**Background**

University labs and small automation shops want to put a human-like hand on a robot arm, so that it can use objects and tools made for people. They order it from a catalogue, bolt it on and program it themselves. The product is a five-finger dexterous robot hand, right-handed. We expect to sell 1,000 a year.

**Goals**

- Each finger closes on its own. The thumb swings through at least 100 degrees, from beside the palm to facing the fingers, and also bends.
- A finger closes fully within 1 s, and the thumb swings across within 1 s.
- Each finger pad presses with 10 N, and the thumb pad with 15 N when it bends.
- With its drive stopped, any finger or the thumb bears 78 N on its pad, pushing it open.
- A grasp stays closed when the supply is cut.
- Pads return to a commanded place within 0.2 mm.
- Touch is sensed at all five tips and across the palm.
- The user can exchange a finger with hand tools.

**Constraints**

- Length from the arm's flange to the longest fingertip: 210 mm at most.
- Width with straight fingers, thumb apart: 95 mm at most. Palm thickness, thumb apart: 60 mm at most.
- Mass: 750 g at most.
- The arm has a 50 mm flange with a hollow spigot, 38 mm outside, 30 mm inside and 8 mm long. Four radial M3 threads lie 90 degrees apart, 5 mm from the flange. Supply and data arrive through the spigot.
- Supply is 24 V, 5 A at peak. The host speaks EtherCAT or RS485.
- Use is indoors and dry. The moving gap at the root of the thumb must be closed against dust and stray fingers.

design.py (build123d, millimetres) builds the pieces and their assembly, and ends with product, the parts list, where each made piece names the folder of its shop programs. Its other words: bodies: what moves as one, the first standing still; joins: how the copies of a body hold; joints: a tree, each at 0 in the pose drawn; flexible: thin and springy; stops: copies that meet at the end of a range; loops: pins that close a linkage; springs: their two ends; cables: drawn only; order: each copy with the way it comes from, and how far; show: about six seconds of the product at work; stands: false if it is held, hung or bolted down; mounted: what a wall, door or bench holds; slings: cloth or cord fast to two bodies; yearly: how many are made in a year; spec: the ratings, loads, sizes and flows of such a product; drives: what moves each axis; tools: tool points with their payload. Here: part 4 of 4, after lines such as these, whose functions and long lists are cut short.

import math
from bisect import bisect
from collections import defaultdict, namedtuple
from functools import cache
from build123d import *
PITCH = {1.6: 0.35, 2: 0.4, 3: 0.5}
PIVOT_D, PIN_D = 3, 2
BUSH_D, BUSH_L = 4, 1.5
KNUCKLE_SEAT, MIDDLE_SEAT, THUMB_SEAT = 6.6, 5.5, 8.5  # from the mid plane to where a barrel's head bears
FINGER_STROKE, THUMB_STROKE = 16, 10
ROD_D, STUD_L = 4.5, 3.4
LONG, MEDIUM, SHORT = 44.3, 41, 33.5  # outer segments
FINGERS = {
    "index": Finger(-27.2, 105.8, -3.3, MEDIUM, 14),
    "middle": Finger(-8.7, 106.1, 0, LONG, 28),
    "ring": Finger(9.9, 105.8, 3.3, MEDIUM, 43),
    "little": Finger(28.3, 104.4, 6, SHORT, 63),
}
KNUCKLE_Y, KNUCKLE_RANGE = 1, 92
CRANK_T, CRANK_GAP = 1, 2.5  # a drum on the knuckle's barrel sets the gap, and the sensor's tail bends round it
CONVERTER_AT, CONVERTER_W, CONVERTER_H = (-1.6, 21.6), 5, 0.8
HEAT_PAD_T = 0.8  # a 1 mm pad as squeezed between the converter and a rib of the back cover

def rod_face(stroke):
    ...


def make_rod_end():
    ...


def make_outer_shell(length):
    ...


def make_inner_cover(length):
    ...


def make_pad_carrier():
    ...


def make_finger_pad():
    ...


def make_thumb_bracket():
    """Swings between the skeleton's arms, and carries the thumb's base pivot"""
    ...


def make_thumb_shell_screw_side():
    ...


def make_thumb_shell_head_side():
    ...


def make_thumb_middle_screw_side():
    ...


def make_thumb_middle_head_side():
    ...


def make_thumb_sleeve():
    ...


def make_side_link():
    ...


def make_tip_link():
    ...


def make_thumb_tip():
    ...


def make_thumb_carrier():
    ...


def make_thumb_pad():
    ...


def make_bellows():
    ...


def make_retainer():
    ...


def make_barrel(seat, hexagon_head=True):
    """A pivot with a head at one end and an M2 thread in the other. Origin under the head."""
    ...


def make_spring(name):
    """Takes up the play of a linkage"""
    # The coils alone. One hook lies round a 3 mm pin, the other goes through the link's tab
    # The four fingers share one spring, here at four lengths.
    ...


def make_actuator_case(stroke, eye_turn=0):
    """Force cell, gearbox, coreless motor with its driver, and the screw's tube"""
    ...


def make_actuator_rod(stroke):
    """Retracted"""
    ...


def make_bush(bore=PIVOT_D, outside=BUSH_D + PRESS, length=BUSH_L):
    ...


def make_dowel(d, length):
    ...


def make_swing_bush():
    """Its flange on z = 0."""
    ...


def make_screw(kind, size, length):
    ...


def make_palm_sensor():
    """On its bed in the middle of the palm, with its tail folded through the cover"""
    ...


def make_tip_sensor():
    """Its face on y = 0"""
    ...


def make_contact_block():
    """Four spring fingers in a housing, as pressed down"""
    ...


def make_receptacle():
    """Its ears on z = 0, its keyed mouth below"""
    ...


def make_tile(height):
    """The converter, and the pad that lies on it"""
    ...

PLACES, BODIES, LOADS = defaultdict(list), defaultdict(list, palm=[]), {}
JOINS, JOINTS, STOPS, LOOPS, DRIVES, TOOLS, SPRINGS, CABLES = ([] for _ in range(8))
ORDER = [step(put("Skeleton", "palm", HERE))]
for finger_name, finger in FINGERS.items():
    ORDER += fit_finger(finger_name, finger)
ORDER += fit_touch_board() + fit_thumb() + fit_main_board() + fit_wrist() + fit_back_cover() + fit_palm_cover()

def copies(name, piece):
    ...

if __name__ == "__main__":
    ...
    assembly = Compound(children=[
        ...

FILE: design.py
        *copies("Medium inner cover", make_inner_cover(MEDIUM)),  # Medium inner cover
        *copies("Short outer shell", make_outer_shell(SHORT)),  # Short outer shell
        *copies("Short inner cover", make_inner_cover(SHORT)),  # Short inner cover
        *copies("Finger carrier", make_pad_carrier()),  # Finger carrier
        *copies("Finger pad", make_finger_pad()),  # Finger pad
        *copies("Thumb bracket", make_thumb_bracket()),  # Thumb bracket
        *copies("Rod end", make_rod_end()),  # Rod end
        *copies("Side link", make_side_link()),  # Side link
        *copies("Tip link", make_tip_link()),  # Tip link
        *copies("Thumb shell head side", make_thumb_shell_head_side()),  # Thumb shell head side
        *copies("Thumb shell screw side", make_thumb_shell_screw_side()),  # Thumb shell screw side
        *copies("Thumb middle head side", make_thumb_middle_head_side()),  # Thumb middle head side
        *copies("Thumb middle screw side", make_thumb_middle_screw_side()),  # Thumb middle screw side
        *copies("Thumb sleeve", make_thumb_sleeve()),  # Thumb sleeve
        *copies("Thumb tip", make_thumb_tip()),  # Thumb tip
        *copies("Thumb carrier", make_thumb_carrier()),  # Thumb carrier
        *copies("Thumb pad", make_thumb_pad()),  # Thumb pad
        *copies("Bellows", make_bellows()),  # Bellows
        *copies("Bellows retainer", make_retainer()),  # Bellows retainer
        *copies("Knuckle barrel", make_barrel(KNUCKLE_SEAT)),  # Knuckle barrel
        *copies("Middle barrel", make_barrel(MIDDLE_SEAT, False)),  # Middle barrel
        *copies("Thumb barrel", make_barrel(THUMB_SEAT)),  # Thumb barrel
        *copies("Index spring", make_spring("index")),  # Index spring
        *copies("Middle spring", make_spring("middle")),  # Middle spring
        *copies("Ring spring", make_spring("ring")),  # Ring spring
        *copies("Little spring", make_spring("little")),  # Little spring
        *copies("Thumb spring", make_spring("thumb")),  # Thumb spring
        *copies("Actuator case", make_actuator_case(FINGER_STROKE)),  # Actuator case
        *copies("Actuator rod", make_actuator_rod(FINGER_STROKE)),  # Actuator rod
        *copies("Bend actuator case", make_actuator_case(THUMB_STROKE)),  # Bend actuator case
        *copies("Swing actuator case", make_actuator_case(THUMB_STROKE, 90)),  # Swing actuator case
        *copies("Thumb actuator rod", make_actuator_rod(THUMB_STROKE)),  # Thumb actuator rod
        *copies("Bush", make_bush()),  # Bush
        *copies("Knuckle drum", make_bush(PIVOT_D, BUSH_D, CRANK_GAP)),  # Knuckle drum
        *copies("Swing bush", make_swing_bush()),  # Swing bush
        *copies("Tip sensor", make_tip_sensor()),  # Tip sensor
        *copies("Palm sensor", make_palm_sensor()),  # Palm sensor
        *copies("Contact block", make_contact_block()),  # Contact block
        *copies("Wrist receptacle", make_receptacle()),  # Wrist receptacle
        *copies("Converter", make_tile(CONVERTER_H)),  # Converter
        *copies("Heat pad", make_tile(HEAT_PAD_T)),  # Heat pad
        *copies("Dowel 2x4", make_dowel(2, 4)),  # Dowel 2x4
        *copies("Dowel 2x5", make_dowel(2, 5)),  # Dowel 2x5
        *copies("Dowel 2x6", make_dowel(2, 6)),  # Dowel 2x6
        *copies("Dowel 2x8", make_dowel(2, 8)),  # Dowel 2x8
        *copies("Dowel 2x10", make_dowel(2, 10)),  # Dowel 2x10
        *copies("Dowel 2x12", make_dowel(2, 12)),  # Dowel 2x12
        *copies("Dowel 2x14", make_dowel(2, 14)),  # Dowel 2x14
        *copies("Dowel 3x8", make_dowel(3, 8)),  # Dowel 3x8
        *copies("Dowel 3x10", make_dowel(3, 10)),  # Dowel 3x10
        *copies("Pan screw M1.6x4", make_screw("ISO7045", 1.6, 4)),  # Pan screw M1.6x4
        *copies("Pan screw M2x4", make_screw("ISO7045", 2, 4)),  # Pan screw M2x4
        *copies("Pan screw M2x5", make_screw("ISO7045", 2, 5)),  # Pan screw M2x5
        *copies("Pan screw M2x6", make_screw("ISO7045", 2, 6)),  # Pan screw M2x6
        *copies("Pan screw M2x12", make_screw("ISO7045", 2, 12)),  # Pan screw M2x12
        *copies("Wafer screw M2x4", make_screw("wafer", 2, 4)),  # Wafer screw M2x4
        *copies("Socket screw M1.6x5", make_screw("ISO4762", 1.6, 5)),  # Socket screw M1.6x5
        *copies("Socket screw M3x8", make_screw("ISO4762", 3, 8)),  # Socket screw M3x8
        *copies("Countersunk screw M2x4", make_screw("ISO10642", 2, 4)),  # Countersunk screw M2x4
        *copies("Tapping screw 1.4x4", make_screw("TAPPING", 1.4, 4)),  # Tapping screw 1.4x4
        *copies("Tapping screw 1.4x5", make_screw("TAPPING", 1.4, 5)),  # Tapping screw 1.4x5
    ])

A380, STEEL, CHROME, HARD, ALLOY, BOLT, PLASTIC = "aluminium A380", "stainless steel 304", "stainless steel 420", "stainless spring steel 301", "alloy steel 42CrMo4", "bolt steel 23MnB4", "PC-ABS"
SILVER, BLACK, MOULDED, SOFT = "#a9a9b0 paint", "#232326 paint", "#232326 plastic", "#2b2b2e rubber"
MADE = {
    "Skeleton": (A380, "aluminium"),
    "Wrist ring": ("aluminium 6061-T6", "aluminium"),
    "Back cover": (A380, SILVER),
    "Palm cover": (A380, BLACK),
    "Upper palm pad": ("silicone", SOFT),
    "Lower palm pad": ("silicone", SOFT),
    "Light guide": ("PC", "#202226 plastic"),  # smoked: it looks black until the lamp shines through it
    "Lamp disc": ("aluminium 5052-H32", SILVER),
    "Main board": ("FR4", "green plastic"),
    "Touch board": ("FR4", "green plastic"),
    "Finger bracket": (ALLOY, "blackened steel"),
    "Actuator clevis": (ALLOY, "blackened steel"),
    "Crank plate": (HARD, "stainless steel"),
    "Drive link": (CHROME, "stainless steel"),
    "Coupling link": (HARD, "stainless steel"),
    "First half head side": (A380, BLACK),
    "First half screw side": (A380, BLACK),
    "Finger sleeve": ("silicone", SOFT),
    "Long outer shell": (A380, BLACK),
    "Long inner cover": (PLASTIC, MOULDED),
    "Medium outer shell": (A380, BLACK),
    "Medium inner cover": (PLASTIC, MOULDED),
    "Short outer shell": (A380, BLACK),
    "Short inner cover": (PLASTIC, MOULDED),
    "Finger carrier": ("PBT-GF30", MOULDED),
    "Finger pad": ("silicone", SOFT),
    "Thumb bracket": ("aluminium 7075-T6", "aluminium"),
    "Rod end": (STEEL, "stainless steel"),
    "Side link": (HARD, "stainless steel"),
    "Tip link": (HARD, "stainless steel"),
    "Thumb shell head side": (A380, BLACK),
    "Thumb shell screw side": (A380, BLACK),
    "Thumb middle head side": (A380, BLACK),
    "Thumb middle screw side": (A380, BLACK),
    "Thumb sleeve": ("silicone", SOFT),
    "Thumb tip": (A380, BLACK),
    "Thumb carrier": ("PBT-GF30", MOULDED),
    "Thumb pad": ("silicone", SOFT),
    "Bellows": ("silicone", SOFT),
    "Bellows retainer": (PLASTIC, MOULDED),
    "Knuckle barrel": (BOLT, "blackened steel"),
    "Middle barrel": (BOLT, "blackened steel"),
    "Thumb barrel": (BOLT, "blackened steel"),
    "Index spring": ("spring steel", "steel"),
    "Middle spring": ("spring steel", "steel"),
    "Ring spring": ("spring steel", "steel"),
    "Little spring": ("spring steel", "steel"),
    "Thumb spring": ("spring steel", "steel"),
}
ACTUATOR = "micro linear servo actuator 8 V 2 A, 105 N, stroke {}, self-locking, with position and force sensor"
SCREW_KINDS = {"Pan": "ISO7045", "Socket": "ISO4762", "Countersunk": "ISO10642", "Tapping": "TAPPING"}


def hardened_dowel(d, length):
    return {"bought": f"hardened dowel pin {d} m6 x {length}, steel, ISO 8734", "material": "hardened steel, 60 HRC", "finish": "ground steel", "grams": round(0.00785 * math.pi * d * d / 4 * length, 2)}


def bought_actuator(stroke, cases, case_grams, rod, rod_grams):
    stud = {"male": True, "d": 3, "pitch": PITCH[3], "from": [0, 0, rod_face(stroke)], "to": [0, 0, rod_face(stroke) + STUD_L]}
    return {**{name: {"bought": ACTUATOR.format(stroke), "material": "aluminium", "finish": "aluminium", "grams": case_grams} for name in cases},
            rod: {"bought": ACTUATOR.format(stroke), "material": "stainless steel", "finish": "stainless steel", "grams": rod_grams, "threads": [stud]}}


def at_rest(joint, value):
    """A finger's joint value for a curl of so many degrees."""
    return value - FINGERS[joint].curl


product = {
    "name": "Five-finger dexterous hand",
    "yearly": 1000,
    "pieces": {
        **{name: {"folder": name.lower().replace(" ", "_"), "material": material, "finish": finish} for name, (material, finish) in MADE.items()},
        **bought_actuator(FINGER_STROKE, ["Actuator case"], 31, "Actuator rod", 5),
        **bought_actuator(THUMB_STROKE, ["Bend actuator case", "Swing actuator case"], 28, "Thumb actuator rod", 4),
        **{name: {"bought": f"{kind}, CuSn8", "material": "bronze", "finish": "bronze", "grams": grams} for name, kind, grams in (
            ("Bush", "bronze bush 3 x 4 x 1.5", 0.07), ("Knuckle drum", "bronze bush 3 x 4 x 2.5", 0.12), ("Swing bush", "flanged bronze bush 3 x 5 x 4, flange 8 x 1", 0.7))},
        "Wafer screw M2x4": {"bought": "wafer head screw M2 x 4, head 4 x 0.8, cross recess, steel 8.8", "material": "steel", "finish": "blackened steel", "grams": 0.15,
                             "threads": [{"male": True, "d": 2, "pitch": PITCH[2], "from": [0, 0, 0], "to": [0, 0, -4]}]},
        "Tip sensor": {"bought": "capacitive tactile sensor 7 x 17, 30 N, 3.3 V, with a four-track polyimide flex tail 1.5 x 0.1", "material": "polyimide", "finish": "#c8862a plastic", "grams": 0.4},
        "Palm sensor": {"bought": "capacitive tactile sensor 18 x 22, 30 N, 3.3 V, with a flexible contact tail", "material": "polyimide", "finish": "#c8862a plastic", "grams": 0.4, "flexible": True},
        "Contact block": {"bought": "4-way spring contact block, gold on bronze in LCP, 1.27 pitch, 2 high when pressed by 0.6", "material": "bronze", "finish": "black plastic", "grams": 0.06},
        "Wrist receptacle": {"bought": "10-way keyed latching panel receptacle, 2 mm pitch, 3 A a contact, potted on two leads with Pico-Lock plugs", "material": "PPS-GF40", "finish": "black plastic", "grams": 2},
        "Converter": {"bought": "step-down converter chip SiC471, 55 V, 12 A", "material": "epoxy", "finish": "black plastic", "grams": 0.08},
        "Heat pad": {"bought": "self-adhesive silicone thermal pad 5 x 5 x 1, 6 W/m K", "material": "silicone", "finish": "#8fa3b8 rubber", "grams": 0.08},
        **{name: hardened_dowel(*map(int, name.split()[1].split("x"))) for name in PLACES if name.startswith("Dowel")},
        **{name: {"bought": f"{SCREW_KINDS[name.split()[0]]} {name.split()[2]}", "finish": "blackened steel"} for name in PLACES if name.split()[0] in SCREW_KINDS},
    },
    "bodies": dict(BODIES),
    # Screws in metal and the rod ends also take a medium thread locker
    # Glue is RTV silicone on primer under the palm pads, transfer tape under the sensors and their tails, and epoxy elsewhere. The sleeves hold by their stretch, in a recess.
    "joins": JOINS,
    "joints": JOINTS,
    "stops": STOPS,  # each straight finger, and both ends of the thumb's swing; every other end of a range is the controller's
    "loops": LOOPS,
    # The bellows' skirt stays on the palm, under the retainer and with its tongue in the back cover; the cuff grips the thumb, and the folds between them stop nothing
    "slings": [["Bellows-1", "palm", "thumb base"]],
    "springs": SPRINGS,
    "drives": DRIVES,
    "tools": TOOLS,
    # Supply, 24 to 48 V, 5 A peak: the wrist's receptacle and a socket on the main board's tongue (two pins a pole), fuse, clamp diode, and a switch that ramps up and opens over 52 V.
    # The host's stop button cuts it; the screws then hold. The arm's one plug latches into the receptacle, whose two leads, supply and bus, stay on the tongue's sockets.
    # 8 V, 12 A for the second that a grasp lasts: step-down converter on the main board. Each of the six actuators has its own driver, position sensor and force cell,
    # and takes 8 V (2 A peak, through a fuse of its own) and the serial line through a four-core ribbon with a free loop at the motor.
    # 3.3 V, 0.5 A: second converter, for controller, EtherCAT, RS485 and the lamp, and through the link ribbon for the touch board; its five-way plugs fit no actuator's socket.
    # The sensors each take 3.3 V and I2C from the touch board's switch: the five tips through a flex tail, each behind its own 50 mA resettable fuse, the three in the palm through spring contacts.
    "cables": CABLES,
    "order": ORDER,
    "show": [
        {"move": {name: at_rest(name, 0) for name in FINGERS} | {"thumb swing": 55}, "seconds": 1},
        {"move": {name: at_rest(name, KNUCKLE_RANGE) for name in FINGERS}, "seconds": 1},
        {"move": {name: at_rest(name, 0) for name in FINGERS} | {"thumb swing": -50}, "seconds": 1.2},
        {"move": {"thumb swing": -27, "thumb bend": 14, "index": at_rest("index", 43)}, "seconds": 1},
        {"move": {name: at_rest(name, 80) for name in ("middle", "ring", "little")}, "seconds": 0.8},
        {"move": {name: 0 for name in (*FINGERS, "thumb swing", "thumb bend")}, "seconds": 1},
    ],
    "stands": False,
    "mounted": ["Wrist ring-1"],
    # A straight finger bears its passive load on its stop. A bent one and the thumb bear it through the linkage, with up to 1150 N on the stopped, self-locking screw:
    # clevis, links and pins are sized for that, but the actuator is sold with its 150 N stall force only, and needs a proof test
    "spec": {"grams": 630, "volts": 24, "mates": [["Wrist ring-1", "bore 38"]],
             "loads": [LOADS[name] for name in ("index", "middle", "little", "thumb")]},  # the middle finger has the longest lever, and index and little finger stand on the skeleton's edges
}
